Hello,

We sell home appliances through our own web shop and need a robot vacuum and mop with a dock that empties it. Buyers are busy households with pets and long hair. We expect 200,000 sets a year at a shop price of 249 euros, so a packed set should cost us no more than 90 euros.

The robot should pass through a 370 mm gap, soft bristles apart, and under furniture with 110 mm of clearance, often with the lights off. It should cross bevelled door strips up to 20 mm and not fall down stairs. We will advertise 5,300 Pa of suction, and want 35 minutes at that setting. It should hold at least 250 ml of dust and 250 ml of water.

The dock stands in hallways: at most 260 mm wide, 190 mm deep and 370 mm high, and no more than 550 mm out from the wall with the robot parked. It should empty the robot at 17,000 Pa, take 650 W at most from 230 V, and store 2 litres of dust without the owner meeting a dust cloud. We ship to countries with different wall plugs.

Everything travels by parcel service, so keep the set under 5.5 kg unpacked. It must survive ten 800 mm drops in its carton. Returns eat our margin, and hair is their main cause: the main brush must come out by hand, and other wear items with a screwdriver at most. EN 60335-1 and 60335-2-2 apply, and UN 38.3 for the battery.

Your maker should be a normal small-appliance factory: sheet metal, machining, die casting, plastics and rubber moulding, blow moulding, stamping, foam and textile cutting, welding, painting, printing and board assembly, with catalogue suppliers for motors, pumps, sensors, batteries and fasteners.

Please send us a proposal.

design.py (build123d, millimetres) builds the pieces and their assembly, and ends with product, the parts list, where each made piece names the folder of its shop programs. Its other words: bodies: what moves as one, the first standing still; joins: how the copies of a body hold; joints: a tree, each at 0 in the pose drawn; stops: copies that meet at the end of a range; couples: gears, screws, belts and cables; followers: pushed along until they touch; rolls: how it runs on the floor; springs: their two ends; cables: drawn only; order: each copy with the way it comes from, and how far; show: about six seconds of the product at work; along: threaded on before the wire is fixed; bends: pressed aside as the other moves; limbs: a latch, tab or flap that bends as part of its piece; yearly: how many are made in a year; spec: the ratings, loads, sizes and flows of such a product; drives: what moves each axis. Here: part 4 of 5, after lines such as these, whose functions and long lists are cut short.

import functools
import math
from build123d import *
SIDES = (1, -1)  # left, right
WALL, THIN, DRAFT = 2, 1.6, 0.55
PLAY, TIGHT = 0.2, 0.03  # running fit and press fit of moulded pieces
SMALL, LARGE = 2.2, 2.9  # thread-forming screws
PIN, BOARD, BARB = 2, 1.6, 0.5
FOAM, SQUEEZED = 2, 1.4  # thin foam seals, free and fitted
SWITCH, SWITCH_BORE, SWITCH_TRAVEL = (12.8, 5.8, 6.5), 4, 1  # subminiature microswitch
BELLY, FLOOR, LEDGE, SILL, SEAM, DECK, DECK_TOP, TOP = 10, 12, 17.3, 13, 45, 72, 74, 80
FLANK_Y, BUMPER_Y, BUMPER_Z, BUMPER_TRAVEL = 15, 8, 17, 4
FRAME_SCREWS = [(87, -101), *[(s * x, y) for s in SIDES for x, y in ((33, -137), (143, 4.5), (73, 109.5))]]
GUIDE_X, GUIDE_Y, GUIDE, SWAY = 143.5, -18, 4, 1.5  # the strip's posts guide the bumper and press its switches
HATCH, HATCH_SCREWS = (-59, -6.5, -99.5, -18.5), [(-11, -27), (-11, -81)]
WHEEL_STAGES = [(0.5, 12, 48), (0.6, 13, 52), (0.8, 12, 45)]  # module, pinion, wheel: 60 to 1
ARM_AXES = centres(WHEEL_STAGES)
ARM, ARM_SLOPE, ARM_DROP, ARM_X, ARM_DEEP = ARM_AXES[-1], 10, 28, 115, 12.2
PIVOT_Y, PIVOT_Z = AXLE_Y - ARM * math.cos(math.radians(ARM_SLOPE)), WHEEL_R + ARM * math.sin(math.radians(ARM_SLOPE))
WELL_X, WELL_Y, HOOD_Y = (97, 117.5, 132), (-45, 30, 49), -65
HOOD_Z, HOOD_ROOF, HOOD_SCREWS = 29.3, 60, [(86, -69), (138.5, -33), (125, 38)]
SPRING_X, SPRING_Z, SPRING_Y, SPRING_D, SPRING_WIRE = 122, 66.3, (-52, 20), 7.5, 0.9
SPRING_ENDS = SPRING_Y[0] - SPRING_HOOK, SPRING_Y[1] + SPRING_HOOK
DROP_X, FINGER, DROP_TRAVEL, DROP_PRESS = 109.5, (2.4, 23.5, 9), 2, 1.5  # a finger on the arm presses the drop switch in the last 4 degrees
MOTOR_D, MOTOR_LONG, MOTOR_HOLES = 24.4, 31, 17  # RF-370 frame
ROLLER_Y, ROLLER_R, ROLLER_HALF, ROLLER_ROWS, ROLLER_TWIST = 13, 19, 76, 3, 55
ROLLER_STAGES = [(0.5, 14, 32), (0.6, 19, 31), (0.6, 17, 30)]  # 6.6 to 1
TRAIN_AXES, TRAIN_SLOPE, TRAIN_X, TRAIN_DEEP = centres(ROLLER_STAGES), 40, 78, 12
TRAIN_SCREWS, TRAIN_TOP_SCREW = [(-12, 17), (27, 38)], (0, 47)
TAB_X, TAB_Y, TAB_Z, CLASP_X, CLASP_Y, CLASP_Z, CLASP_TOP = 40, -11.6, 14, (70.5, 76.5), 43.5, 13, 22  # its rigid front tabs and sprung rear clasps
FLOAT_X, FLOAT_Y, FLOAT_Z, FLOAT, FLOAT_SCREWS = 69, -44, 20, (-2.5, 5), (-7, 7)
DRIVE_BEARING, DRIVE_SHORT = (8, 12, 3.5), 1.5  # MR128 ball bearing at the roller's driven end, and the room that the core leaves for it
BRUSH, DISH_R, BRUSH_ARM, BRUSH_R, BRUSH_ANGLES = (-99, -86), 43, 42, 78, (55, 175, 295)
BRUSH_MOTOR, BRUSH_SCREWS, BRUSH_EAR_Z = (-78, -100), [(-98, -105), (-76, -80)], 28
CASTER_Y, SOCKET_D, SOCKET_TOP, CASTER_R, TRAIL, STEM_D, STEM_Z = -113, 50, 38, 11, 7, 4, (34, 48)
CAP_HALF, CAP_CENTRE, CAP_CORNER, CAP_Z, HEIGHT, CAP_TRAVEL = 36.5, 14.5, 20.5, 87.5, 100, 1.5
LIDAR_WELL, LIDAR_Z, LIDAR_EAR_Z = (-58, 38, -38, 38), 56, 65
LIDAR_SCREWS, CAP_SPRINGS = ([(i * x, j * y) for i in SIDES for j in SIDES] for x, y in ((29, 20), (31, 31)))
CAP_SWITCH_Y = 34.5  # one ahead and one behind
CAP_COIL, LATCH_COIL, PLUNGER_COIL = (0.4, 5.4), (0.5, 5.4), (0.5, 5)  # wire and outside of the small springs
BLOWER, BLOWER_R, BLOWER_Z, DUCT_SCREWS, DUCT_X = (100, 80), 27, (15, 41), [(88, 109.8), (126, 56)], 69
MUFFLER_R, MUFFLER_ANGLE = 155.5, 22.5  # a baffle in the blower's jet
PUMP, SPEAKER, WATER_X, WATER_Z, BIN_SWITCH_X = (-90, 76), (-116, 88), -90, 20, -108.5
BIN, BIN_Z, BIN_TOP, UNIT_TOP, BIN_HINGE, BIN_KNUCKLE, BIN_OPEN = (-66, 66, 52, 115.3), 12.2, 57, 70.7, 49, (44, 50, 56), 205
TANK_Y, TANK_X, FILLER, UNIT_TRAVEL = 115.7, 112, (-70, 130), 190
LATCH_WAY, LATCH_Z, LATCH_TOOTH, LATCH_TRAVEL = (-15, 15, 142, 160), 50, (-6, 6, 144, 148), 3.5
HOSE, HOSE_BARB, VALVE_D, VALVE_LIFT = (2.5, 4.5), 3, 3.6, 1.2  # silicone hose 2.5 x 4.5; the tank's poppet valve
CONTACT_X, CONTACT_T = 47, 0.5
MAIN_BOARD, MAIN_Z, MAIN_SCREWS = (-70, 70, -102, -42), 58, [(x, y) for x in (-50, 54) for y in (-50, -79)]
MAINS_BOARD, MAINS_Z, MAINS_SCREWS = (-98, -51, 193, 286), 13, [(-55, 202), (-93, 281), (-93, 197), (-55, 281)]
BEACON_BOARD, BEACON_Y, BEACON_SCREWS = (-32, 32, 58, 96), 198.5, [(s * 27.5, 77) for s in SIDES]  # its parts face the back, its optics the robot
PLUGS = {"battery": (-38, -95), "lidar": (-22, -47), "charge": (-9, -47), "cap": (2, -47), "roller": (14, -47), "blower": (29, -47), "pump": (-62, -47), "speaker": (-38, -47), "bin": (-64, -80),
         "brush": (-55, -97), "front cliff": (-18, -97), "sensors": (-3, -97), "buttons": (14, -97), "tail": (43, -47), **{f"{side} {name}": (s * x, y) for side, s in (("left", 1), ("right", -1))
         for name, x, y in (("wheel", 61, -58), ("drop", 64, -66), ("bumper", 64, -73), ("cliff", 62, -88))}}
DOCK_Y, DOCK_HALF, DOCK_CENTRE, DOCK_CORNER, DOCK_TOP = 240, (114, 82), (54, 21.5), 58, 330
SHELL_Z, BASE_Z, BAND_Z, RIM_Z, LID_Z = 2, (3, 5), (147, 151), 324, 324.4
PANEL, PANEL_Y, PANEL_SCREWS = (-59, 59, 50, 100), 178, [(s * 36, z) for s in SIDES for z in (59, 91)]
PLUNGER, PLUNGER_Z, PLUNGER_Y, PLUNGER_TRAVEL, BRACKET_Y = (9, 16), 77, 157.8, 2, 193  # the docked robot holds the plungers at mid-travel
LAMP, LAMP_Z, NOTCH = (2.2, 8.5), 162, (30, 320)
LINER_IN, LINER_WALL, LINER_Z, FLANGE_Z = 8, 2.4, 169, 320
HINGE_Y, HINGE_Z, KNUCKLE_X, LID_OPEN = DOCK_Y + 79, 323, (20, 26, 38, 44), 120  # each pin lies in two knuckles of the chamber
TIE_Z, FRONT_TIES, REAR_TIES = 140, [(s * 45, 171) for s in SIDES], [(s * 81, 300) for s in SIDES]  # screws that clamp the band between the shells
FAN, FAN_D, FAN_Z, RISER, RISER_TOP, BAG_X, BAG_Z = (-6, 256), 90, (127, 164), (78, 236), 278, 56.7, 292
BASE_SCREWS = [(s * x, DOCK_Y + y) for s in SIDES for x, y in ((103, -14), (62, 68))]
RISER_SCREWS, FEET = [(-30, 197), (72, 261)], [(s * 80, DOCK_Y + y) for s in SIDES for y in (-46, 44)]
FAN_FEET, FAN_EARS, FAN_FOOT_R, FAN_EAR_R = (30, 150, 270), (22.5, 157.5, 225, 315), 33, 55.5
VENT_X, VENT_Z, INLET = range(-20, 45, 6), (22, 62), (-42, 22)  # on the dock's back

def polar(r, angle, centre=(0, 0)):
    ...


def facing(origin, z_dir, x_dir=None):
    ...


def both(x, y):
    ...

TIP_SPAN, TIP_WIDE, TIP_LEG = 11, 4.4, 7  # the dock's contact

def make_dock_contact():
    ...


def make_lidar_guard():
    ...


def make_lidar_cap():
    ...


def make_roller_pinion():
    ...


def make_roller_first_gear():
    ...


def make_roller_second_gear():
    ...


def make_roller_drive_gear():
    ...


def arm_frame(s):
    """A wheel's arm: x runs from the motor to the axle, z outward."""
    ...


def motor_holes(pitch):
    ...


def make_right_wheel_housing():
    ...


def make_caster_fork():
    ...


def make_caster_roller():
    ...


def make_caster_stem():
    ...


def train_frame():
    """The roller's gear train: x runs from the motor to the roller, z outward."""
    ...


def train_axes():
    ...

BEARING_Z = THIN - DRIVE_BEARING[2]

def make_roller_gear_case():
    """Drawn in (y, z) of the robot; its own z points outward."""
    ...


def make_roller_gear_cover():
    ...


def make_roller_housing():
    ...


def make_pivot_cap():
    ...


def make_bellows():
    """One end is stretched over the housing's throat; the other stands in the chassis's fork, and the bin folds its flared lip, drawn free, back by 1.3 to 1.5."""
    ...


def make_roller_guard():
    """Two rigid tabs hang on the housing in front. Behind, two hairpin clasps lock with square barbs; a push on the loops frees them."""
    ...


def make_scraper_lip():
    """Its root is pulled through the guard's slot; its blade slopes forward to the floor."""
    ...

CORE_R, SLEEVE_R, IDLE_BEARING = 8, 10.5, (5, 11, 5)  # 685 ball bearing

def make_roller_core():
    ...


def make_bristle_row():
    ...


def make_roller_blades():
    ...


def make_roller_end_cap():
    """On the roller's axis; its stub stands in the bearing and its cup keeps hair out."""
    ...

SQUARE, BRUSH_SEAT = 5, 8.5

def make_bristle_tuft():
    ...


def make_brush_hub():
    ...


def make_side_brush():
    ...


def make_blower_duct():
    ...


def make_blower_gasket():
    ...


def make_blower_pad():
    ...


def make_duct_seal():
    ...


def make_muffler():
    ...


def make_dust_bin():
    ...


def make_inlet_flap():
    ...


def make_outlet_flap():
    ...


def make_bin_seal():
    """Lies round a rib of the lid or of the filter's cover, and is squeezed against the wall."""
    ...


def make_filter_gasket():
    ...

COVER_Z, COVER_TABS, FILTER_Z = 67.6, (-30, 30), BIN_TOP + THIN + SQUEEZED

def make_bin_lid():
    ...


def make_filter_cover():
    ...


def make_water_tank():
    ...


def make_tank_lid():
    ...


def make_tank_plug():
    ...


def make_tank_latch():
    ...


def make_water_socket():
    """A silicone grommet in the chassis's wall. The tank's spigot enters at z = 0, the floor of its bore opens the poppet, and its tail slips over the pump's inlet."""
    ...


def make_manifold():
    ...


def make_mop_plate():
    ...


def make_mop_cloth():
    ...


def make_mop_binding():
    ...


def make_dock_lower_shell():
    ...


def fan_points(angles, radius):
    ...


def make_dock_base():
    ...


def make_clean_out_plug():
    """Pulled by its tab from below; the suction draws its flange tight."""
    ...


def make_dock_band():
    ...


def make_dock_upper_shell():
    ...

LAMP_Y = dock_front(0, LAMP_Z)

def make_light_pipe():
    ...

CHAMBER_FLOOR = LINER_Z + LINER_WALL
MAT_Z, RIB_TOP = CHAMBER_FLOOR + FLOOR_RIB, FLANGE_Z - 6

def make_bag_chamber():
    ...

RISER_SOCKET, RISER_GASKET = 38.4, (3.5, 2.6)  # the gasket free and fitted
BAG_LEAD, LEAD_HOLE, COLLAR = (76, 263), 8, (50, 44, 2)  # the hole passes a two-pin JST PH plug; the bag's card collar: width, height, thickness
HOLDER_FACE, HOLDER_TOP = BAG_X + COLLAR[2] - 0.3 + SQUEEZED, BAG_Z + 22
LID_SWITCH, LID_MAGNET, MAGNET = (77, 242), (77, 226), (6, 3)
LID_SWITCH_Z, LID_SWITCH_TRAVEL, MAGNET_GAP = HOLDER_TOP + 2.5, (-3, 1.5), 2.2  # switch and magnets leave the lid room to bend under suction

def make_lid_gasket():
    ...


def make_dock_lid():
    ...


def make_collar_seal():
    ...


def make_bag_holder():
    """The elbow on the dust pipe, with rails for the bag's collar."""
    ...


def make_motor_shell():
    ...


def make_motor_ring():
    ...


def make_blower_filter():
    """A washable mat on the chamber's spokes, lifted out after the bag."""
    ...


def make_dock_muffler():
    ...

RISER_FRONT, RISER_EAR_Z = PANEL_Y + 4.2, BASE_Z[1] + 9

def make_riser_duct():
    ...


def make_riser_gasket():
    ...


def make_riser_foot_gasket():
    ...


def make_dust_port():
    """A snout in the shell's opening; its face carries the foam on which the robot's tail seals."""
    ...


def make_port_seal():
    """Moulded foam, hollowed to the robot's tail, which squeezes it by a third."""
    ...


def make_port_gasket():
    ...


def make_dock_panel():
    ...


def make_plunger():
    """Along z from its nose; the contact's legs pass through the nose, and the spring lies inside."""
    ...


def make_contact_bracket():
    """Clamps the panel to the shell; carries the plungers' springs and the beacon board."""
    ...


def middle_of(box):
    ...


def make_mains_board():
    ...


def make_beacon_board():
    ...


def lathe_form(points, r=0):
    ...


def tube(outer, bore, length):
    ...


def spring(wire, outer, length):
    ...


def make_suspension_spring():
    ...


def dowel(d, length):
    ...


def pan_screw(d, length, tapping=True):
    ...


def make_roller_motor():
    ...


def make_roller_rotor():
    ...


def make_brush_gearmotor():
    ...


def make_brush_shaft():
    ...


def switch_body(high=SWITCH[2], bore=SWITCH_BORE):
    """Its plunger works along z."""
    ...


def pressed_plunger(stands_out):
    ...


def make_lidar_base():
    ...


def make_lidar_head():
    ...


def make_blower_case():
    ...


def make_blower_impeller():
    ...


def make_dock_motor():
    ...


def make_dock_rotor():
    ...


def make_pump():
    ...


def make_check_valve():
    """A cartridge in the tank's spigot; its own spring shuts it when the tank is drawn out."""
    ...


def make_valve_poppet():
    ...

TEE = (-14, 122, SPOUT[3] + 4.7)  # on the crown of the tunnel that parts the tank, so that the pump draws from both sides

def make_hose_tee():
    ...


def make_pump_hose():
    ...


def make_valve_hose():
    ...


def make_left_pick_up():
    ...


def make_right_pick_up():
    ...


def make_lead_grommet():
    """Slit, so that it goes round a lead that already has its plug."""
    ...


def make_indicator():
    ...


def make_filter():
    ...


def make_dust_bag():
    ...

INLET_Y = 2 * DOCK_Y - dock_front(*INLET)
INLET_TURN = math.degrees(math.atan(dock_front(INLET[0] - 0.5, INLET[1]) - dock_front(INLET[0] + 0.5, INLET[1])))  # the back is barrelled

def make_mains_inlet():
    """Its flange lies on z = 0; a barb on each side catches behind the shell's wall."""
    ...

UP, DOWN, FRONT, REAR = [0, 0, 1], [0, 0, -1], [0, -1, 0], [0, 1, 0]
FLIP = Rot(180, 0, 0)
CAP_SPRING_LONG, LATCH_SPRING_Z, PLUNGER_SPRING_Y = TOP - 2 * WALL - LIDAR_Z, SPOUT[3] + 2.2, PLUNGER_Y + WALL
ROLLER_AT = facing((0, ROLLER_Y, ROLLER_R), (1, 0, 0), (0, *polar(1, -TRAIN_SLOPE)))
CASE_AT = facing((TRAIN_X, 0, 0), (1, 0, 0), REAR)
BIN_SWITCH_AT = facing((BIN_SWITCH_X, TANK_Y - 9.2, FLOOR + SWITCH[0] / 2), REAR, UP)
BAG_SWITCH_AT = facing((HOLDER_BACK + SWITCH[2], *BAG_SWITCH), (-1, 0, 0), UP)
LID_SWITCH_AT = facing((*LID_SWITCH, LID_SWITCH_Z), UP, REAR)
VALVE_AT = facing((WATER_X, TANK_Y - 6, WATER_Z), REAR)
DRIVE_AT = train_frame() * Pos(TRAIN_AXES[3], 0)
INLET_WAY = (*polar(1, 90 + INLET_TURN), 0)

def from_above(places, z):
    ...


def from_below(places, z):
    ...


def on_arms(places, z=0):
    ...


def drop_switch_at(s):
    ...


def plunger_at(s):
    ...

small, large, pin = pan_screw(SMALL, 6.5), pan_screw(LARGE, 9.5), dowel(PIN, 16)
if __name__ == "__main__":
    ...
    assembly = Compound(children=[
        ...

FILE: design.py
        Pos() * make_right_wheel_housing(),  # Right wheel housing-1
        *[p * large for s in SIDES for p in from_above([(s * x, y) for x, y in HOOD_SCREWS], HOOD_Z + WALL)],  # Housing screw
        *[p * dowel(3, 8) for p in on_arms([(0, 0)], WELL_X[2] - ARM_X - 4.6)],  # Pivot pin
        *[facing((s * SPRING_X, SPRING_ENDS[0], SPRING_Z), REAR, (1, 0, 0)) * make_suspension_spring() for s in SIDES],  # Suspension spring
        *[drop_switch_at(s) * switch_body() for s in SIDES],  # Drop switch
        *[drop_switch_at(s) * Pos(0, 0, DROP_TRAVEL) * pressed_plunger(1 + DROP_PRESS - DROP_TRAVEL) for s in SIDES],  # Drop switch plunger
        Pos(0, CASTER_Y) * make_caster_fork(),  # Caster fork-1
        facing((0, CASTER_Y + TRAIL, CASTER_R), (1, 0, 0)) * make_caster_roller(),  # Caster roller-1
        facing((-16, CASTER_Y + TRAIL, CASTER_R), (1, 0, 0)) * dowel(PIN, 32),  # Caster axle-1
        Pos(0, CASTER_Y, STEM_Z[1] + PLAY) * make_caster_stem(),  # Caster stem-1
        Pos() * make_roller_housing(),  # Roller housing-1
        CASE_AT * make_roller_gear_case(),  # Roller gear case-1
        CASE_AT * make_roller_gear_cover(),  # Roller gear cover-1
        *[CASE_AT * p * pan_screw(SMALL, 19) for p in from_above(TRAIN_SCREWS, TRAIN_DEEP + THIN)],  # Gear case screw
        CASE_AT * Pos(*TRAIN_TOP_SCREW, TRAIN_DEEP + THIN) * small,  # Gear cover screw-1
        train_frame() * make_roller_motor(),  # Roller motor-1
        train_frame() * make_roller_rotor(),  # Roller rotor-1
        *[train_frame() * p * pan_screw(2.5, 5, False) for p in from_above(motor_holes(16), THIN)],  # Roller motor screw
        train_frame() * make_roller_pinion(),  # Roller pinion-1
        *[train_frame() * Pos(u, 0) * dowel(PIN, 14) for u in TRAIN_AXES[1:3]],  # Roller gear pin
        train_frame() * Pos(TRAIN_AXES[1], 0) * make_roller_first_gear(),  # Roller first gear-1
        train_frame() * Pos(TRAIN_AXES[2], 0) * make_roller_second_gear(),  # Roller second gear-1
        DRIVE_AT * make_roller_drive_gear(),  # Roller drive gear-1
        DRIVE_AT * Pos(0, 0, BEARING_Z) * tube(DRIVE_BEARING[1], 10, DRIVE_BEARING[2]),  # Drive bearing outer-1
        DRIVE_AT * Pos(0, 0, BEARING_Z) * tube(9.9, DRIVE_BEARING[0], DRIVE_BEARING[2]),  # Drive bearing inner-1
        ROLLER_AT * make_roller_core(),  # Roller core-1
        ROLLER_AT * make_roller_blades(),  # Roller blades-1
        *[ROLLER_AT * Rot(0, 0, 360 * k / ROLLER_ROWS) * make_bristle_row() for k in range(ROLLER_ROWS)],  # Bristle row
        ROLLER_AT * Pos(0, 0, -ROLLER_HALF) * tube(IDLE_BEARING[1], 7.3, IDLE_BEARING[2]),  # Roller bearing outer-1
        ROLLER_AT * Pos(0, 0, -ROLLER_HALF) * tube(6.9, IDLE_BEARING[0], IDLE_BEARING[2]),  # Roller bearing inner-1
        facing((0, ROLLER_Y, ROLLER_R), (1, 0, 0), REAR) * make_roller_end_cap(),  # Roller end cap-1
        Pos() * make_roller_guard(),  # Roller guard-1
        Pos() * make_scraper_lip(),  # Scraper lip-1
        Pos() * make_bellows(),  # Bellows-1
        *[p * make_pivot_cap() for p in from_above(both(FLOAT_X, FLOAT_Y), FLOAT_Z + 2.1)],  # Pivot cap
        *[p * small for y in FLOAT_SCREWS for p in from_above(both(FLOAT_X, FLOAT_Y + y), FLOAT_Z + 2.1 + WALL)],  # Pivot cap screw
        Pos() * make_brush_gearmotor(),  # Brush gearmotor-1
        Pos(*BRUSH) * Rot(0, 0, BRUSH_ANGLES[0]) * make_brush_shaft(),  # Brush shaft-1
        *[p * small for p in from_above(BRUSH_SCREWS, BRUSH_EAR_Z + WALL)],  # Gearmotor screw
        Pos(*BRUSH) * Rot(0, 0, BRUSH_ANGLES[0]) * make_side_brush(),  # Side brush-1
        Pos(*BRUSH) * Rot(0, 0, BRUSH_ANGLES[0]) * make_brush_hub(),  # Brush hub-1
        *[Pos(*BRUSH) * Rot(0, 0, a) * make_bristle_tuft() for a in BRUSH_ANGLES],  # Bristle tuft
        Pos(*BRUSH, BRUSH_SEAT - 1.6) * FLIP * pan_screw(3, 8, False),  # Brush screw-1
        Pos() * make_lidar_base(),  # Lidar base-1
        Pos() * make_lidar_head(),  # Lidar head-1
        *[p * small for p in from_above(LIDAR_SCREWS, LIDAR_EAR_Z + WALL)],  # Lidar screw
        Pos() * make_lidar_guard(),  # Lidar guard-1
        Pos() * make_lidar_cap(),  # Lidar cap-1
        *[p * spring(*CAP_COIL, CAP_SPRING_LONG) for p in from_above(CAP_SPRINGS, LIDAR_Z)],  # Cap spring
        *[Pos(0, s * CAP_SWITCH_Y, LIDAR_Z) * switch_body() for s in SIDES],  # Cap switch
        *[Pos(0, s * CAP_SWITCH_Y, LIDAR_Z + 4.5) * dowel(2.4, 4.5) for s in SIDES],  # Cap switch plunger
        Pos(*BLOWER, FLOOR) * make_blower_pad(),  # Blower pad-1
        Pos() * make_blower_case(),  # Blower case-1
        Pos(*BLOWER) * make_blower_impeller(),  # Blower impeller-1
        Pos(0, 0, BLOWER_Z[1]) * make_blower_gasket(),  # Blower gasket-1
        Pos() * make_blower_duct(),  # Blower duct-1
        *[p * large for p in from_above(DUCT_SCREWS, BLOWER_Z[1] + 2 * WALL)],  # Duct screw
        facing((DUCT_X - 4.2, 0, 0), (1, 0, 0), REAR) * make_duct_seal(),  # Duct seal-1
        Rot(0, 0, MUFFLER_ANGLE) * facing((MUFFLER_R, 0, 0), (1, 0, 0), REAR) * make_muffler(),  # Muffler-1
        Pos() * make_dust_bin(),  # Dust bin-1
        Pos() * make_inlet_flap(),  # Inlet flap-1
        Pos() * make_outlet_flap(),  # Outlet flap-1
        Pos() * make_bin_lid(),  # Bin lid-1
        *[facing((s * (BIN_KNUCKLE[0] + 1), BIN_HINGE, BIN_TOP), (s, 0, 0)) * dowel(PIN, 10) for s in SIDES],  # Bin hinge pin
        *[Pos(0, 0, z - FOAM) * make_bin_seal() for z in (BIN_TOP, COVER_Z)],  # Bin seal
        Pos(0, 0, BIN_TOP + THIN) * make_filter_gasket(),  # Filter gasket-1
        Pos() * make_filter(),  # Filter-1
        Pos() * make_filter_cover(),  # Filter cover-1
        Pos() * make_water_tank(),  # Water tank-1
        Pos() * make_tank_lid(),  # Tank lid-1
        Pos(*FILLER, UNIT_TOP) * make_tank_plug(),  # Tank plug-1
        Pos() * make_tank_latch(),  # Tank latch-1
        Pos(0, 151, LATCH_SPRING_Z) * spring(*LATCH_COIL, LATCH_Z - LATCH_SPRING_Z),  # Latch spring-1
        VALVE_AT * make_check_valve(),  # Check valve-1
        VALVE_AT * make_valve_poppet(),  # Valve poppet-1
        Pos() * make_valve_hose(),  # Valve hose-1
        Pos() * make_left_pick_up(),  # Left pick-up-1
        Pos() * make_right_pick_up(),  # Right pick-up-1
        Pos() * make_pump_hose(),  # Pump hose-1
        Pos(*TEE) * make_hose_tee(),  # Hose tee-1
        facing((WATER_X, TANK_Y, WATER_Z), FRONT) * make_water_socket(),  # Water socket-1
        Pos(*PUMP, FLOOR) * make_pump(),  # Pump-1
        BIN_SWITCH_AT * switch_body(),  # Bin switch-1
        BIN_SWITCH_AT * pressed_plunger(3.15),  # Bin switch plunger-1
        Pos() * make_manifold(),  # Manifold-1
        Pos() * make_mop_plate(),  # Mop plate-1
        Pos() * make_mop_cloth(),  # Mop cloth-1
        Pos(0, 0, 1) * make_mop_binding(),  # Mop binding-1
        Pos() * make_dock_base(),  # Dock base-1
        *[p * lathe_form([(0, -3), (4.2, -3), (5, 0), (0, 0)]) for p in from_above(FEET, BASE_Z[0])],  # Foot
        Pos() * make_dock_lower_shell(),  # Dock lower shell-1
        *[p * large for p in from_below(BASE_SCREWS, BASE_Z[0])],  # Base screw
        Pos() * make_dock_band(),  # Dock band-1
        Pos() * make_dock_upper_shell(),  # Dock upper shell-1
        *[p * large for p in from_above([*FRONT_TIES, *REAR_TIES], TIE_Z + WALL)],  # Shell screw
        Pos(*RISER) * make_clean_out_plug(),  # Clean-out plug-1

        Pos() * make_light_pipe(),  # Light pipe-1
        facing((0, LAMP_Y + 8.6, LAMP_Z), FRONT) * make_indicator(),  # Indicator-1
        Pos() * make_bag_chamber(),  # Bag chamber-1
        *[p * large for p in from_above(fan_points(FAN_EARS, FAN_EAR_R), CHAMBER_FLOOR)],  # Chamber screw
        Pos(0, 0, FLANGE_Z + WALL) * make_lid_gasket(),  # Lid gasket-1
        Pos() * make_dock_lid(),  # Dock lid-1
        *[facing((s * KNUCKLE_X[0], HINGE_Y, HINGE_Z), (s, 0, 0)) * dowel(PIN, KNUCKLE_X[3] - KNUCKLE_X[0]) for s in SIDES],  # Lid pin
        Pos() * make_bag_holder(),  # Bag holder-1
        facing((HOLDER_FACE - FOAM, RISER[1], BAG_Z + 2), (1, 0, 0)) * make_collar_seal(),  # Collar seal-1
        *[Pos(*LID_MAGNET, HOLDER_TOP + z) * dowel(*MAGNET) for z in (0, MAGNET[1] + MAGNET_GAP)],  # Lid magnet
        LID_SWITCH_AT * switch_body(8, 7),  # Lid switch-1
        LID_SWITCH_AT * Pos(0, 0, DOCK_TOP - WALL - LID_SWITCH_Z - 7) * dowel(2.4, 7),  # Lid switch plunger-1
        Pos(*BAG_LEAD, LINER_Z) * make_lead_grommet(),  # Lead grommet-1
        Pos() * make_dust_bag(),  # Dust bag-1
        BAG_SWITCH_AT * switch_body(),  # Bag switch-1
        BAG_SWITCH_AT * pressed_plunger(2.1),  # Bag switch plunger-1
        Pos() * make_motor_shell(),  # Motor shell-1
        *[p * large for p in from_below(fan_points(FAN_FEET, FAN_FOOT_R), BASE_Z[0])],  # Motor shell screw
        Pos(*FAN, FAN_Z[0] - 5) * make_motor_ring(),  # Motor ring-1
        Pos(*FAN, LINER_Z) * FLIP * make_motor_ring(),  # Motor ring-2
        Pos(*FAN) * make_dock_motor(),  # Dock motor-1
        Pos(*FAN) * make_dock_rotor(),  # Dock rotor-1
        Pos(0, 0, MAT_Z) * make_blower_filter(),  # Blower filter-1
        Pos(*FAN, BASE_Z[1] + 10) * make_dock_muffler(),  # Dock muffler-1
        Pos() * make_riser_duct(),  # Riser duct-1
        *[p * large for p in from_above(RISER_SCREWS, BASE_Z[1] + 9 + WALL)],  # Riser screw
        Pos(0, 0, LINER_Z - RISER_GASKET[0]) * make_riser_gasket(),  # Riser gasket-1
        Pos(0, 0, BASE_Z[1]) * make_riser_foot_gasket(),  # Riser foot gasket-1
        facing((0, RISER_FRONT + 0.15, 0), FRONT, (1, 0, 0)) * make_port_gasket(),  # Port gasket-1
        Pos() * make_dust_port(),  # Dust port-1
        Pos() * make_port_seal(),  # Port seal-1
        Pos() * make_dock_panel(),  # Dock panel-1
        Pos() * make_contact_bracket(),  # Contact bracket-1
        *[facing((x, BRACKET_Y + WALL, z), REAR) * small for x, z in PANEL_SCREWS],  # Bracket screw
        *[plunger_at(s) * make_plunger() for s in SIDES],  # Plunger
        *[plunger_at(s) * Rot(0, 0, 90) * Pos(-TIP_SPAN / 2, 0, -CONTACT_T) * make_dock_contact() for s in SIDES],  # Dock contact
        *[facing((s * CONTACT_X, PLUNGER_SPRING_Y, PLUNGER_Z), REAR) * spring(*PLUNGER_COIL, BRACKET_Y - PLUNGER_SPRING_Y) for s in SIDES],  # Plunger spring
        facing((0, BEACON_Y, middle_of(BEACON_BOARD)[1]), REAR, (-1, 0, 0)) * make_beacon_board(),  # Beacon board-1
        *[facing((x, BEACON_Y + BOARD, z), REAR) * small for x, z in BEACON_SCREWS],  # Beacon screw
        Pos(*middle_of(MAINS_BOARD), MAINS_Z) * make_mains_board(),  # Mains board-1
        *[p * small for p in from_above(MAINS_SCREWS, MAINS_Z + BOARD)],  # Mains board screw
        facing((INLET[0], INLET_Y + 0.05, INLET[1]), INLET_WAY, (*polar(1, 180 + INLET_TURN), 0)) * make_mains_inlet(),  # Mains inlet-1
    ])


# ---------------------------------------------------------------- the product
WHITE, BLACK, GREY, NATURAL = "#f4f5f7 plastic", "black plastic", "#8c9094 plastic", "#e9e6dc plastic"
MADE = [  # material, finish, pieces
    ("ABS", WHITE, "Chassis, Upper frame, Top plate, Bumper, Bumper strip, Battery hatch, Dock upper shell, Dock lid, Water tank, Tank lid, Mop plate"),
    ("PC-ABS", WHITE, "Lidar guard, Lidar cap"),
    ("PC-ABS V0", WHITE, "Dock lower shell, Dock base"),
    ("ABS", "#c4c6ca paint", "Dock band"),
    ("ABS", GREY, "Left arm, Right arm, Wheel, Left wheel housing, Right wheel housing, Roller housing, Roller guard, Blower duct, Manifold, Bag chamber, Bag holder, Riser duct, Dust port"),
    ("ABS", "clear", "Dust bin, Bin lid, Filter cover"),
    ("ABS", BLACK, "Plunger, Contact bracket"),
    ("PC", "#17181a plastic", "Bumper window, Dock panel"),
    ("PC", "#ffffff plastic", "Light pipe"),
    ("PC", "clear", "Tail window"),
    ("PP V0", BLACK, "Motor shell"),
    ("PP", GREY, "Roller core"),
    ("PP", WHITE, "Brush hub"),
    ("acetal (POM)", NATURAL, "Wheel pinion, Wheel second gear, Roller pinion, Roller second gear, Pivot cap, Roller end cap, Tank latch"),
    ("acetal (POM)", BLACK, "Caster roller, Arm cover, Roller gear case, Roller gear cover"),
    ("PA6", NATURAL, "Wheel first gear, Axle gear, Roller first gear, Roller drive gear"),
    ("PA6", BLACK, "Caster fork"),
    ("TPE", "#3a3c3f plastic", "Tyre, Roller blades, Scraper lip"),
    ("TPE", WHITE, "Side brush"),
    ("silicone", WHITE, "Button pad"),
    ("silicone", GREY, "Bellows, Inlet flap, Outlet flap, Tank plug, Water socket"),
    ("rubber EPDM", "black rubber", "Motor ring, Clean-out plug"),
    ("foam", "#303234 plastic", "Battery pad, Blower pad, Blower gasket, Duct seal, Muffler, Lid gasket, Blower filter, Dock muffler, Riser gasket"),
    ("foam", "#303234 plastic", "Riser foot gasket, Port gasket, Port seal, Collar seal, Bin seal, Filter gasket, Sensor divider"),
    ("fabric", "#c9c5be plastic", "Mop cloth"),
    ("fabric", "white plastic", "Mop binding"),
    ("PET", "#e6e7e9 plastic", "Label"),
    ("stainless spring steel 301", "stainless steel", "Bumper spring"),
    ("brass C260", "nickel", "Robot contact, Dock contact"),
    ("stainless steel 304", "stainless steel", "Caster stem"),
    ("mild steel S235", "zinc steel", "Counterweight"),
    ("spring steel", "steel", "Suspension spring, Cap spring, Plunger spring"),
    ("stainless steel 304", "stainless steel", "Latch spring"),
    ("FR4", "green", "Main board, Button board, Sensor board, Tail board, Mains board, Beacon board"),
]
STANDARD = {  # the machine screws carry a locking patch
    "TAPPING 2.9x9.5": "Frame screw, Wheel screw, Housing screw, Duct screw, Base screw, Chamber screw, Motor shell screw, Riser screw, Hatch screw, Shell screw",
    "TAPPING 2.2x6.5": "Strip screw, Main board screw, Button board screw, Sensor board screw, Arm screw, Gear cover screw, Pivot cap screw, Gearmotor screw, Lidar screw, Bracket screw, Beacon screw, Mains board screw",
    "TAPPING 2.2x19": "Gear case screw", "TAPPING 2.9x25": "Weight screw", "ISO7045 M3x5": "Wheel motor screw", "ISO7045 M2.5x5": "Roller motor screw", "ISO7045 M3x8": "Brush screw",
    "ISO2338 2x16": "Wheel gear pin", "ISO2338 2x14": "Roller gear pin", "MAGNET 6x3": "Lid magnet",
    "BEARING 685": "Roller bearing outer, Roller bearing inner", "FOOT 10x3": "Foot", "LED 3": "Indicator",
}
HOSES = {"Pump hose": 75, "Valve hose": 90, "Left pick-up": 67, "Right pick-up": 52}
UNITS = [  # what it is sold as; each part with its material, finish and grams
    ("brushed DC motor RF-370 14.4 V 5 W with Hall encoder and knurled shaft", ("Wheel motor", "steel", "zinc steel", 53), ("Wheel rotor", "steel", "steel", 3)),
    ("brushed DC motor RS-365 14.4 V 10 W with knurled shaft", ("Roller motor", "steel", "zinc steel", 66), ("Roller rotor", "steel", "steel", 1)),
    ("brushed DC motor 14.4 V 1.5 W with 50:1 spur gearbox", ("Brush gearmotor", "ABS", BLACK, 48), ("Brush shaft", "acetal (POM)", NATURAL, 4)),
    ("360 degree triangulation lidar with belt motor 5 V 1.5 W", ("Lidar base", "ABS", BLACK, 80), ("Lidar head", "PC", BLACK, 55)),
    ("brushless motor 14.4 V 28 W with driver and centrifugal blower 38000 rpm 5300 Pa", ("Blower case", "PBT-GF30", BLACK, 100), ("Blower impeller", "PBT-GF30", GREY, 20)),
    ("universal vacuum motor 230 V 620 W at most with thermal cut-out", ("Dock motor", "steel", "zinc steel", 640), ("Dock rotor", "aluminium", "aluminium", 60)),
    ("long-travel plunger switch 5 V", ("Bumper switch", "PA6", BLACK, 1), ("Bumper switch plunger", "PA6", "red plastic", 0.1)),
    ("plunger microswitch 5 V", ("Cap switch", "PA6", BLACK, 0.7), ("Cap switch plunger", "PA6", "red plastic", 0.1)),
    ("subminiature plunger switch 5 V with 2 mm travel", ("Drop switch", "PA6", BLACK, 0.7), ("Drop switch plunger", "PA6", "red plastic", 0.1)),
    ("subminiature microswitch 5 V with long plunger", ("Bin switch", "PA6", BLACK, 0.7), ("Bin switch plunger", "PA6", "red plastic", 0.1)),
    ("subminiature microswitch 30 V", ("Bag switch", "PA6", BLACK, 0.7), ("Bag switch plunger", "PA6", "red plastic", 0.1)),
    ("long-travel plunger switch 30 V", ("Lid switch", "PA6", BLACK, 1), ("Lid switch plunger", "PA6", "red plastic", 0.1)),
    ("infrared reflective cliff sensor 3.3 V", ("Cliff sensor", "PC", BLACK, 2.5)),
    ("lithium-ion battery pack 4S 18650 14.4 V 2600 mAh with protection and thermistor", ("Battery", "PVC", "#2f6db5 plastic", 195)),
    ("speaker 23 mm 8 ohm 1 W", ("Speaker", "steel", BLACK, 6)),
    ("miniature peristaltic water pump 14.4 V 1 W, shut at rest", ("Pump", "ABS", NATURAL, 22)),
    ("spring-closed poppet valve cartridge with a 3 mm barb", ("Check valve", "acetal (POM)", NATURAL, 0.15), ("Valve poppet", "acetal (POM)", NATURAL, 0.02)),
    ("barbed hose tee 3 mm", ("Hose tee", "ABS", NATURAL, 0.3)),
    *[(f"silicone hose 2.5 x 4.5, {long} long", (name, "silicone", "clear", round(long * 0.0127, 1))) for name, long in HOSES.items()],
    ("slit rubber grommet for an 8 mm hole", ("Lead grommet", "rubber EPDM", "black rubber", 0.3)),
    ("sealed ball bearing MR128-2RS 8 x 12 x 3.5", ("Drive bearing outer", "steel", "steel", 0.7), ("Drive bearing inner", "steel", "steel", 0.5)),
    ("knurled pin 2 x 10", ("Bin hinge pin", "stainless steel 304", "stainless steel", 0.25)),
    ("knurled hinge pin 2 x 24", ("Lid pin", "stainless steel 304", "stainless steel", 0.6)),
    ("knurled pin 2 x 32", ("Caster axle", "stainless steel 304", "stainless steel", 0.8)),
    ("knurled pin 3 x 8", ("Pivot pin", "stainless steel 304", "stainless steel", 0.45)),
    ("sintered bronze bush 8 x 11 x 6", ("Axle bush", "sintered bronze", "bronze", 1.9)),
    ("pleated H11 filter", ("Filter", "paper", "white paint", 14)),
    ("3 L nonwoven dust bag with card collar and self-closing rubber flap", ("Dust bag", "fabric", "white paint", 24)),
    ("nylon bristle strip with a T foot", ("Bristle row", "PA6", "#2a2b2d plastic", 3)),
    ("nylon bristle bundle", ("Bristle tuft", "PA6", "#e8e9ec plastic", 0.4)),
    ("IEC C18 snap-in mains inlet 250 V 10 A", ("Mains inlet", "PA6-GF30 V0", BLACK, 9)),
]
pieces = {name: {"folder": name.lower().replace(" ", "_").replace("-", "_"), "material": material, "finish": finish} for material, finish, names in MADE for name in names.split(", ")}
pieces |= {name: {"bought": size} for size, names in STANDARD.items() for name in names.split(", ")}
pieces |= {name: {"bought": sold, "material": material, "finish": finish, "grams": grams} for sold, *parts in UNITS for name, material, finish, grams in parts}
for name, pitch, d, lead in (("Wheel motor", MOTOR_HOLES, 3, 0.5), ("Roller motor", 16, 2.5, 0.45)):
    pieces[name]["threads"] = [{"male": False, "d": d, "pitch": lead, "from": [*p, 0], "to": [*p, -4]} for p in motor_holes(pitch)]
pieces["Brush shaft"]["threads"] = [{"male": False, "d": 3, "pitch": 0.5, "from": [0, 0, BRUSH_SEAT], "to": [0, 0, BRUSH_SEAT + 9]}]
for name in ("Bumper spring", "Robot contact", "Dock contact"):
    pieces[name]["flexible"] = True
for name in HOSES:
    pieces[name]["tube"] = HOSE[1]


def copies(name, count, first=1):
    return [f"{name}-{k}" for k in range(first, first + count)]


def one(names, k=1):
    return [f"{name}-{k}" for name in names.split(", ")]


def put(names, way=None, travel=40, **words):
    return {"put": one(names) if isinstance(names, str) else names, **({"from": list(way), "travel": travel} if way else {}), **words}


def built(group, steps, way, travel, **words):
    """Builds a group on the bench, then puts it in."""
    return [{"group": group, "steps": steps}, put([f"@{group}"], way, travel, **words)]


def hinge(name, on, moves, at, axis, **words):
    return {"name": name, "type": "hinge", "on": on, "moves": moves, "at": list(at), "axis": list(axis), **words}


def slide(name, on, moves, at, axis, travel, start=0, **words):
    return {"name": name, "type": "slide", "on": on, "moves": moves, "at": list(at), "axis": list(axis), "range": [start, travel], **words}


def gear_couples(joints, gears, stages):
    """Each shaft of a train follows the next, back from the output to the motor."""
    return [{"follows": joints[k], "drive": joints[k + 1], "ratio": -stages[k][2] / stages[k][1], "between": [gears[k], gears[k + 1]]} for k in (2, 1, 0)]


ACROSS = [1, 0, 0]
roller = ["Roller core-1", "Roller blades-1", *copies("Bristle row", ROLLER_ROWS), "Roller bearing outer-1"]
dock = [*one("Dock base, Dock lower shell, Dock band, Dock upper shell, Light pipe, Indicator, Bag chamber, Lid gasket, Bag holder, Bag switch, Motor shell, Dock motor, Blower filter, Dock muffler"),
        *one("Riser duct, Riser gasket, Riser foot gasket, Port gasket, Dust port, Port seal, Dock panel, Contact bracket, Beacon board, Mains board, Mains inlet"),
        *one("Collar seal, Lid magnet, Lid switch, Lead grommet, Clean-out plug"),
        *[c for name, count in (("Foot", 4), ("Base screw", 4), ("Chamber screw", 4), ("Lid pin", 2), ("Motor shell screw", 3), ("Motor ring", 2), ("Riser screw", 2), ("Bracket screw", 4),
                                ("Plunger spring", 2), ("Beacon screw", 2), ("Mains board screw", 4), ("Shell screw", 4)) for c in copies(name, count)]]
bodies = {
    "chassis": ["Chassis-1"],
    "bumper": [*one("Bumper, Bumper window, Bumper strip"), *copies("Strip screw", 6)],
    "caster": one("Caster fork, Caster axle, Caster stem"), "caster roller": ["Caster roller-1"],
    "roller housing": [*one("Roller housing, Roller gear case, Roller gear cover, Gear cover screw, Roller motor, Drive bearing outer, Roller bearing inner, Roller end cap, Roller guard, Scraper lip"),
                       *copies("Gear case screw", 2), *copies("Roller motor screw", 2), *copies("Roller gear pin", 2)],
    "roller": [*roller, *one("Roller drive gear, Drive bearing inner")], "roller rotor": one("Roller rotor, Roller pinion"), "roller first gear": ["Roller first gear-1"], "roller second gear": ["Roller second gear-1"],
    "side brush": [*one("Brush shaft, Brush hub, Side brush, Brush screw"), *copies("Bristle tuft", 3)],
    "lidar": ["Lidar head-1"], "lidar cap": one("Lidar guard, Lidar cap"), "rear cap switch": ["Cap switch plunger-1"], "front cap switch": ["Cap switch plunger-2"], "impeller": ["Blower impeller-1"],
    "bin": [*one("Dust bin, Inlet flap, Outlet flap, Water tank, Tank lid, Tank plug, Latch spring, Check valve, Hose tee, Valve hose, Left pick-up, Right pick-up"), *copies("Bin hinge pin", 2)],
    "bin lid": [*one("Bin lid, Filter gasket, Filter, Filter cover"), *copies("Bin seal", 2)], "latch": ["Tank latch-1"],
    "dock": dock, "dock lid": ["Dock lid-1", "Lid magnet-2"], "bag": ["Dust bag-1"], "dock rotor": ["Dock rotor-1"], "bin switch": ["Bin switch plunger-1"], "bag switch": ["Bag switch plunger-1"],
    "lid switch": ["Lid switch plunger-1"], "tank valve": ["Valve poppet-1"],
}
roller_shafts = ["roller rotor", "roller first gear", "roller second gear", "roller"]
joints = [
    slide("bumper", "chassis", "bumper", (0, GUIDE_Y, LEDGE + 1), REAR, BUMPER_TRAVEL),  # it also sways and yaws in its V slots
    hinge("caster swivel", "chassis", "caster", (0, CASTER_Y, SOCKET_TOP), UP),
    hinge("caster roller", "caster", "caster roller", (0, CASTER_Y + TRAIL, CASTER_R), ACROSS),
    hinge("roller float", "chassis", "roller housing", (0, FLOAT_Y, FLOAT_Z), ACROSS, range=list(FLOAT), holds_by="load", lifted=True),  # the roller rides on the floor
    *[hinge(name, "roller housing", name, (TRAIN_X + 4, *p), ACROSS) for name, p in zip(roller_shafts, train_axes())],
    hinge("side brush", "chassis", "side brush", (*BRUSH, 22), UP),
    hinge("lidar", "chassis", "lidar", (0, 0, DECK - 4), UP),
    slide("lidar cap", "chassis", "lidar cap", (0, 0, TOP - 3), DOWN, CAP_TRAVEL),  # a knock on its side tilts it onto one switch
    *[slide(name, "chassis", name, (0, s * CAP_SWITCH_Y, LIDAR_Z + 5), DOWN, CAP_TRAVEL + 0.5) for name, s in zip(("rear cap switch", "front cap switch"), SIDES)],
    hinge("blower", "chassis", "impeller", (*BLOWER, BLOWER_Z[0] + 7), UP),
    slide("bin", "chassis", "bin", (0, TANK_Y, 40), REAR, UNIT_TRAVEL, comes_out=True, after={"latch": LATCH_TRAVEL, "dock": 400}),
    slide("latch", "bin", "latch", (0, 151, 60), DOWN, LATCH_TRAVEL),
    hinge("bin lid", "bin", "bin lid", (0, BIN_HINGE, BIN_TOP), ACROSS, range=[0, BIN_OPEN], holds_by="hand", after={"latch": LATCH_TRAVEL, "dock": 400, "bin": UNIT_TRAVEL}),
    slide("dock", "chassis", "dock", (0, DOCK_Y, 0), REAR, 400, loose=True),  # the dock stands still, and the robot drives away from it
    hinge("dock lid", "dock", "dock lid", (0, HINGE_Y, HINGE_Z), [-1, 0, 0], range=[0, LID_OPEN], holds_by="hand"),  # two magnets hold it shut; open, it leans on its stop
    slide("bag", "dock", "bag", (BAG_X, RISER[1], BAG_Z), UP, 160, comes_out=True, holds_by="hand", after={"dock lid": LID_OPEN}),
    hinge("dock blower", "dock", "dock rotor", (*FAN, 100), UP),
    slide("bin switch", "chassis", "bin switch", (BIN_SWITCH_AT * Pos(0, 0, 5)).position, REAR, SWITCH_TRAVEL),
    slide("bag switch", "dock", "bag switch", (BAG_SWITCH_AT * Pos(0, 0, 5)).position, [-1, 0, 0], SWITCH_TRAVEL),
    slide("lid switch", "dock", "lid switch", (LID_SWITCH_AT * Pos(0, 0, 6)).position, UP, *LID_SWITCH_TRAVEL[::-1]),
    slide("tank valve", "bin", "tank valve", (VALVE_AT * Pos(0, 0, 3)).position, FRONT, VALVE_LIFT),
]
followers = [{"joint": name, "between": one(f"{name.capitalize()} plunger, {other}"), "toward": way}
             for name, other, way in (("bin switch", "Water tank", 1), ("bag switch", "Dust bag", 1), ("lid switch", "Dock lid", 1))]
followers += [{"joint": "tank valve", "between": one("Valve poppet, Water socket"), "toward": 1}]
followers += [{"joint": f"{end} cap switch", "between": [f"Cap switch plunger-{k}", "Lidar guard-1"], "toward": -1} for k, end in enumerate(("rear", "front"), 1)]
couples = gear_couples(roller_shafts, one("Roller pinion, Roller first gear, Roller second gear, Roller drive gear"), ROLLER_STAGES)
drives = [
    {"joint": "roller", "by": one("Roller motor, Roller rotor"), "rated": 0.05, "peak": 0.2, "speed": 7800},
    {"joint": "side brush", "by": one("Brush gearmotor, Brush shaft"), "rated": 0.03, "peak": 0.1, "speed": 960},
    {"joint": "lidar", "by": one("Lidar base, Lidar head"), "rated": 0.004, "peak": 0.01, "speed": 1980},
    {"joint": "blower", "by": one("Blower case, Blower impeller"), "rated": 0.005, "peak": 0.01, "speed": 228000},
    {"joint": "dock blower", "by": one("Dock motor, Dock rotor"), "rated": 0.13, "peak": 0.3, "speed": 180000},
]
stops = [
    {"joint": "bumper", "at": 0, "between": one("Bumper strip, Chassis")}, {"joint": "bumper", "at": BUMPER_TRAVEL, "between": one("Bumper strip, Chassis")},
    {"joint": "lidar cap", "at": 0, "between": one("Lidar guard, Top plate")}, {"joint": "lidar cap", "at": CAP_TRAVEL, "between": one("Lidar guard, Upper frame")},
    {"joint": "latch", "at": 0, "between": one("Tank latch, Tank lid")}, {"joint": "latch", "at": LATCH_TRAVEL, "between": one("Tank latch, Water tank")},
    {"joint": "roller float", "at": FLOAT[0], "between": one("Roller housing, Chassis")}, {"joint": "roller float", "at": FLOAT[1], "between": one("Roller housing, Upper frame")},
    {"joint": "dock lid", "at": LID_OPEN, "between": one("Dock lid, Bag chamber")}, {"joint": "bag", "at": 0, "between": one("Dust bag, Bag holder")},
    {"joint": "bin lid", "at": BIN_OPEN, "between": one("Bin lid, Dust bin")},
]
springs = [{"copy": "Latch spring-1", "from": ["bin", [0, 151, LATCH_SPRING_Z]], "to": ["latch", [0, 151, LATCH_Z]]},
           *[{"copy": c, "from": ["chassis", [*p, LIDAR_Z]], "to": ["lidar cap", [*p, LIDAR_Z + CAP_SPRING_LONG]]} for c, p in zip(copies("Cap spring", 4), CAP_SPRINGS)]]
joins = [[f"{a}-1", f"{b}-1", how] for how, pairs in {
    "snap": [("Top plate", "Upper frame"), ("Roller guard", "Roller housing"), ("Mop plate", "Chassis"), ("Filter cover", "Bin lid"), ("Water tank", "Dust bin"), ("Scraper lip", "Roller guard"),
             ("Inlet flap", "Dust bin"), ("Outlet flap", "Dust bin"), ("Water socket", "Chassis"), ("Mains inlet", "Dock lower shell"), ("Lead grommet", "Bag chamber"),
             ("Clean-out plug", "Dock base")],
    "weld": [("Bumper window", "Bumper"), ("Tank lid", "Water tank"), ("Manifold", "Chassis")],
    "glue": [("Label", "Chassis"), ("Battery pad", "Chassis"), ("Duct seal", "Blower duct"), ("Muffler", "Chassis"), ("Lid gasket", "Bag chamber"), ("Bag holder", "Bag chamber"),
             ("Bag switch", "Bag holder"), ("Lid switch", "Bag holder"), ("Collar seal", "Bag holder"), ("Lid magnet", "Bag holder"), ("Bin switch", "Chassis"), ("Blower pad", "Chassis"),
             ("Blower gasket", "Blower case"), ("Riser gasket", "Riser duct"), ("Riser foot gasket", "Dock base"), ("Port gasket", "Riser duct"), ("Dust port", "Dock lower shell"),
             ("Port seal", "Dust port"), ("Indicator", "Light pipe"), ("Light pipe", "Dock upper shell"), ("Lidar cap", "Lidar guard"), ("Pump", "Chassis"), ("Speaker", "Chassis"),
             ("Hose tee", "Water tank"), ("Bin seal", "Bin lid"), ("Filter gasket", "Bin lid"), ("Sensor divider", "Sensor board"),
             ("Mop cloth", "Mop plate")],  # the cloth is held by hook-and-loop tape, and comes off for washing
    "press": [("Caster stem", "Caster fork"), ("Caster axle", "Caster fork"), ("Roller pinion", "Roller rotor"), ("Roller bearing outer", "Roller core"),
              ("Roller bearing inner", "Roller end cap"), ("Tank plug", "Tank lid"), ("Check valve", "Water tank"), ("Dock muffler", "Motor shell"),
              ("Drive bearing outer", "Roller gear case"), ("Drive bearing inner", "Roller drive gear"), ("Water socket", "Pump"), ("Pump hose", "Pump"), ("Pump hose", "Chassis"),
              ("Valve hose", "Check valve"), ("Valve hose", "Hose tee"), ("Left pick-up", "Hose tee"), ("Right pick-up", "Hose tee"),
              ("Bellows", "Chassis")],  # its front end is stretched over the roller housing's throat and follows it
    "overmould": [("Roller blades", "Roller core"), ("Side brush", "Brush hub")], "rests": [("Blower filter", "Bag chamber")], "sew": [("Mop binding", "Mop cloth")],
}.items() for a, b in pairs]
joins += [["Bin seal-2", "Filter cover-1", "glue"], ["Lid magnet-2", "Dock lid-1", "glue"]]
joins += [[c, host, how] for name, count, host, how in (
    ("Cliff sensor", 5, "Chassis-1", "glue"), ("Bumper switch", 2, "Chassis-1", "glue"), ("Cap switch", 2, "Upper frame-1", "glue"), ("Bumper spring", 2, "Chassis-1", "clamp"),
    ("Robot contact", 2, "Upper frame-1", "clamp"), ("Roller gear pin", 2, "Roller gear case-1", "press"), ("Bristle row", ROLLER_ROWS, "Roller blades-1", "snap"),
    ("Tail window", 2, "Upper frame-1", "glue"), ("Bristle tuft", 3, "Side brush-1", "overmould"), ("Bin hinge pin", 2, "Dust bin-1", "press"), ("Lid pin", 2, "Bag chamber-1", "press"), ("Foot", 4, "Dock base-1", "glue")) for c in copies(name, count)]

wheel_modules = []
for k, (side, s) in enumerate((("left", 1), ("right", -1)), 1):
    arm, housing, out, inward = f"{side.title()} arm-1", f"{side.title()} wheel housing-1", [s, 0, 0], [-s, 0, 0]
    shafts = [f"{side} {name}" for name in ("rotor", "first gear", "second gear", "wheel")]
    gears = one("Wheel pinion, Wheel first gear, Wheel second gear, Axle gear", k)
    cover_screws, motor_screws, pins = copies("Arm screw", 3, 3 * k - 2), copies("Wheel motor screw", 2, 2 * k - 1), copies("Wheel gear pin", 2, 2 * k - 1)
    bodies |= {f"{side} arm": [arm, *one("Arm cover, Wheel motor, Axle bush", k), *cover_screws, *motor_screws, *pins], shafts[0]: one("Wheel rotor, Wheel pinion", k), shafts[1]: [gears[1]],
               shafts[2]: [gears[2]], shafts[3]: one("Axle gear, Wheel, Tyre, Wheel screw", k), f"{side} plunger": one("Plunger, Dock contact", k),
               f"{side} drop switch": [f"Drop switch plunger-{k}"], f"{side} bumper switch": [f"Bumper switch plunger-{k}"]}
    joints += [hinge(f"{side} suspension", "chassis", f"{side} arm", (s * ARM_X, PIVOT_Y, PIVOT_Z), [-1, 0, 0], range=[0, ARM_DROP], lifted=True),
               *[hinge(name, f"{side} arm", name, (arm_frame(s) * Pos(u, 0, 4)).position, ACROSS) for name, u in zip(shafts, ARM_AXES)],
               slide(f"{side} contact", "dock", f"{side} plunger", (s * CONTACT_X, PANEL_Y - 5, PLUNGER_Z), REAR, PLUNGER_TRAVEL, -PLUNGER_TRAVEL),
               slide(f"{side} drop switch", "chassis", f"{side} drop switch", (drop_switch_at(s) * Pos(0, 0, 5)).position, REAR, DROP_TRAVEL),
               slide(f"{side} bumper switch", "chassis", f"{side} bumper switch", (s * GUIDE_X, GUIDE_Y + 7.5, LEDGE + WALL + SWITCH[0] / 2), REAR, BUMPER_TRAVEL + 0.5)]
    followers += [{"joint": f"{side} drop switch", "between": [f"Drop switch plunger-{k}", arm], "toward": -1},
                  {"joint": f"{side} bumper switch", "between": [f"Bumper switch plunger-{k}", "Bumper strip-1"], "toward": -1},
                  {"joint": f"{side} contact", "between": one("Dock contact, Robot contact", k), "toward": -1}]
    couples += gear_couples(shafts, gears, WHEEL_STAGES)
    drives.append({"joint": shafts[3], "by": one("Wheel motor, Wheel rotor", k), "rated": 0.3, "peak": 0.9, "speed": 510})
    stops += [{"joint": f"{side} suspension", "at": at, "between": [arm, housing]} for at in (0, ARM_DROP)]
    stops += [{"joint": f"{side} contact", "at": at, "between": [f"Plunger-{k}", other]} for at, other in ((-PLUNGER_TRAVEL, "Dock panel-1"), (PLUNGER_TRAVEL, "Contact bracket-1"))]
    springs += [{"copy": f"Suspension spring-{k}", "from": [f"{side} arm", [s * SPRING_X, SPRING_ENDS[0], SPRING_Z]], "to": ["chassis", [s * SPRING_X, SPRING_ENDS[1], SPRING_Z]]},
                {"copy": f"Plunger spring-{k}", "from": [f"{side} plunger", [s * CONTACT_X, PLUNGER_SPRING_Y, PLUNGER_Z]], "to": ["dock", [s * CONTACT_X, BRACKET_Y, PLUNGER_Z]]}]
    joins += [[*one("Wheel pinion, Wheel rotor", k), "press"], [f"Axle bush-{k}", arm, "press"], *[[pin, arm, "press"] for pin in pins], [*one("Tyre, Wheel", k), "overmould"],
              [f"Pivot pin-{k}", housing, "press"], [f"Drop switch-{k}", housing, "glue"], [*one("Dock contact, Plunger", k), "clamp"]]
    wheel_modules += built(f"{side} wheel module", [
        put([arm]), put([f"Axle bush-{k}"], out), put(one("Wheel motor, Wheel rotor", k), inward, 50), put(motor_screws, out), put(pins, out),
        *[put([gears[i]], out) for i in (0, 1, 3, 2)], put([f"Arm cover-{k}"], out), put(cover_screws, out),
        *built(f"{side} tyred wheel", [put([f"Wheel-{k}"]), put([f"Tyre-{k}"], in_place="poured")], inward, 40), put([f"Wheel screw-{k}"], inward),
        put([housing], UP, 60), put([f"Pivot pin-{k}"], out), put(one("Drop switch, Drop switch plunger", k), UP),
        put([f"Suspension spring-{k}"], UP)], UP, 90)

order = [
    put("Chassis"), put("Label, Manifold", DOWN), put("Bin switch, Bin switch plunger", path=[[0, -4, 0], [0, 0, 70]]),
    *built("pump", [put("Pump"), put("Water socket", REAR)], None, 0, path=[[0, -5, 0], [0, 0, 70]]), put("Pump hose", in_place="threaded"),
    put([*copies("Cliff sensor", 5), *copies("Bumper spring", 2), *copies("Counterweight", 2), *one("Speaker, Blower pad, Muffler")], UP, 80), put(copies("Weight screw", 4), UP),
    *[put(one("Bumper switch, Bumper switch plunger", k), UP, 60) for k in (1, 2)],
    put("Brush gearmotor, Brush shaft", UP, 70), put(copies("Gearmotor screw", 2), UP),
    *built("blower", [put("Blower case, Blower impeller"), put("Blower gasket", UP)], UP, 80),
    *built("duct", [put("Blower duct"), put("Duct seal", [-1, 0, 0])], UP, 60), put(copies("Duct screw", 2), UP),
    *built("roller module", [
        put("Roller gear case"), put("Drive bearing outer, Drive bearing inner", ACROSS), put("Roller motor, Roller rotor", [-1, 0, 0]), put([*copies("Roller motor screw", 2), *copies("Roller gear pin", 2)], ACROSS),
        *[put(name, ACROSS) for name in ("Roller pinion", "Roller first gear", "Roller drive gear", "Roller second gear", "Roller gear cover", "Gear cover screw")],
        put("Roller housing", [-1, 0, 0], 60), put(copies("Gear case screw", 2), ACROSS), put("Bellows", REAR)], UP, 90),
    put(copies("Pivot cap", 2), UP, 60), put(copies("Pivot cap screw", 4), UP),
    *wheel_modules, put(copies("Housing screw", 6), UP, 50),
    *built("caster", [put("Caster fork"), put("Caster roller", DOWN), put("Caster axle", ACROSS, 50)], DOWN, 50), put("Caster stem", UP),
    put("Main board, Sensor board", UP), put([*copies("Main board screw", 4), *copies("Sensor board screw", 2), "Sensor divider-1"], UP),
    *built("bin and tank", [
        put("Dust bin"), put("Inlet flap", path=[[0, 6, 0], [0, 0, 50]]), put("Outlet flap", REAR),
        *built("bin lid", [put("Bin lid"), put("Bin seal", DOWN), put("Filter gasket", UP)], UP, 40), put(["Bin hinge pin-1"], ACROSS, 25), put(["Bin hinge pin-2"], [-1, 0, 0], 25),
        put("Filter", UP), *built("filter cover", [put("Filter cover"), put(["Bin seal-2"], DOWN)], UP, 40),
        *built("tank", [put("Water tank"), put("Check valve, Valve poppet", FRONT, 20), put("Hose tee, Latch spring", UP),
                        *[put(name, in_place="threaded") for name in ("Valve hose", "Left pick-up", "Right pick-up")],
                        put("Tank latch", UP), put("Tank lid", UP), put("Tank plug", UP)], REAR, 40)], REAR, UNIT_TRAVEL),
    *built("frame", [put("Upper frame"), put([*copies("Robot contact", 2), "Button board-1"], DOWN, 70), put(copies("Button board screw", 2), DOWN)], UP, 80),
    put(copies("Frame screw", len(FRAME_SCREWS)), DOWN, 60),
    put("Lidar base, Lidar head", UP), put(copies("Lidar screw", 4), UP), *[put(one("Cap switch, Cap switch plunger", k), UP) for k in (1, 2)], put([*copies("Cap spring", 4), "Button pad-1"], UP),
    put("Lidar guard, Tail board", UP), put(copies("Tail window", 2), REAR), put("Top plate", UP), put("Lidar cap", UP),

    *built("bumper", [put("Bumper"), put("Bumper window", REAR)], FRONT, 190), put("Bumper strip", DOWN), put(copies("Strip screw", 6), DOWN),
    put("Battery pad", DOWN, 60), put("Battery", DOWN, 60),
    put("Battery hatch", turn={"at": [HATCH[0], 0, BELLY], "axis": REAR, "angle": 10}, path=[[3.2, 0, -0.6], [0, 0, -30]]), put(copies("Hatch screw", 2), DOWN),
    *built("roller", [put("Roller core"), put("Roller blades", in_place="poured"),
                      *[put([c], (0, *polar(1, 120 * k + ROLLER_TWIST / 2 - TRAIN_SLOPE))) for k, c in enumerate(copies("Bristle row", ROLLER_ROWS))],
                      put("Roller bearing outer, Roller bearing inner", [-1, 0, 0]), put("Roller end cap", [-1, 0, 0])], None, 0, path=[[-4.6, 0, 0], [0, 0, -50]]),
    *built("guard", [put("Roller guard"), put("Scraper lip", UP)], None, 0, turn={"at": [0, TAB_Y + 1.3, TAB_Z + 0.1], "axis": ACROSS, "angle": -18}, path=[[0, -1.8, 0], [0, 0, -40]]),
    *built("side brush", [put(["Brush hub-1", *copies("Bristle tuft", 3)]), put("Side brush", in_place="poured")], DOWN, 30), put("Brush screw", DOWN),
    *built("mop", [put("Mop plate"), put("Mop cloth", DOWN), put("Mop binding", DOWN)], DOWN, 30),
    *built("dock", [
        put("Dock base"), put([*copies("Foot", 4), "Clean-out plug-1"], DOWN), put("Riser foot gasket", UP), put("Riser duct", UP), put(copies("Riser screw", 2), UP), put("Port gasket", FRONT),
        *built("dock front", [
            put("Dock lower shell"), put("Dust port", FRONT), put("Port seal, Dock panel", FRONT),
            *[step for k in (1, 2) for step in built(f"contact {k}", [put([f"Plunger-{k}"]), put([f"Dock contact-{k}"], FRONT), put([f"Plunger spring-{k}"], REAR)], REAR, 40)],
            *built("bracket", [put("Contact bracket"), put("Beacon board", REAR), put(copies("Beacon screw", 2), REAR)], None, 0, path=[[0, 30, 0], [0, 0, 110]]),
            put(copies("Bracket screw", 4), REAR)], UP, 180),
        put(copies("Base screw", 4), DOWN), put("Mains inlet", INLET_WAY), put("Mains board", path=[[0, 0, 20], [0, 4, 0], [0, 0, 130]]), put(copies("Mains board screw", 4), UP),
        put("Motor shell", UP, 170), put(copies("Motor shell screw", 3), DOWN), put("Dock muffler", UP, 170), put("Motor ring", UP, 60), put("Dock motor, Dock rotor", UP, 130),
        put(["Motor ring-2"], UP), put("Riser gasket", UP), put("Dock band", UP),
        *built("upper shell", [put("Dock upper shell"), put("Light pipe", REAR), put("Indicator", REAR)], UP, 40), put(copies("Shell screw", 4), UP),
        *built("chamber", [  # wired on the bench; its lead is long enough to be plugged in before it is lowered
            put("Bag chamber"),
            *built("bag holder", [put("Bag holder"), put("Bag switch, Bag switch plunger", ACROSS), put("Lid switch, Lid switch plunger", UP), put("Lid magnet", UP), put("Collar seal", [-1, 0, 0])], UP, 60),
            put("Lead grommet", UP, 10), put("Lid gasket", UP)], UP, 180),
        put(copies("Chamber screw", 4), UP), put("Blower filter", UP, 150), put("Dust bag", UP, 160),
        *built("dock lid", [put("Dock lid"), put(["Lid magnet-2"], DOWN)], UP, 40), put(["Lid pin-1"], [-1, 0, 0], 25), put(["Lid pin-2"], ACROSS, 25)], REAR, 60),
]


def lead(d, *points, body="chassis", first=None, finish="black rubber"):
    """A cable through its points; first names the body that carries its first end, if that moves."""
    ways = [(Vector(points[min(k + 1, len(points) - 1)]) - Vector(points[max(k - 1, 0)])).normalized() for k in range(len(points))]
    return {"d": d, "finish": finish, "through": [[first if first and k == 0 else body, list(p), list(way)] for k, (p, way) in enumerate(zip(points, ways))]}


def pair(d, *points, colours=("red rubber", "black rubber"), **words):
    """Both leads of a circuit, side by side; a list of two points stands for their pins."""
    middles = [(Vector(p[0]) + Vector(p[1])) / 2 if isinstance(p, list) else Vector(p) for p in points]
    ways, across, lanes = [Vector(way) for *_, way in lead(d, *middles)["through"]], Vector(1, 0.2, 0.1), ([], [])
    for point, middle, way in zip(points, middles, ways):
        across = (across - way * across.dot(way)).normalized()
        for lane, at in zip(lanes, point if isinstance(point, list) else [middle + across * (s * d / 2) for s in SIDES]):
            lane.append([round(v, 2) for v in at])
    return [lead(d, *lane, finish=colour, **words) for lane, colour in zip(lanes, colours)]


def mirrored(s, *points):
    return [(s * x, y, z) for x, y, z in points]


def pins(centre, count=2, pitch=2, first=0, step=1, along=ACROSS):
    """Two pins of a plug."""
    return [tuple(Vector(centre) + Vector(along) * pitch * (k - (count - 1) / 2)) for k in (first, first + step)]


ZH, GH = (1.5, 4.5), (1.25, 4.2)  # pitch and height of the small JST sockets


def plug(name, count=2, pitch=2, high=6):
    return pins((*PLUGS[name], MAIN_Z + BOARD + high), count, pitch)
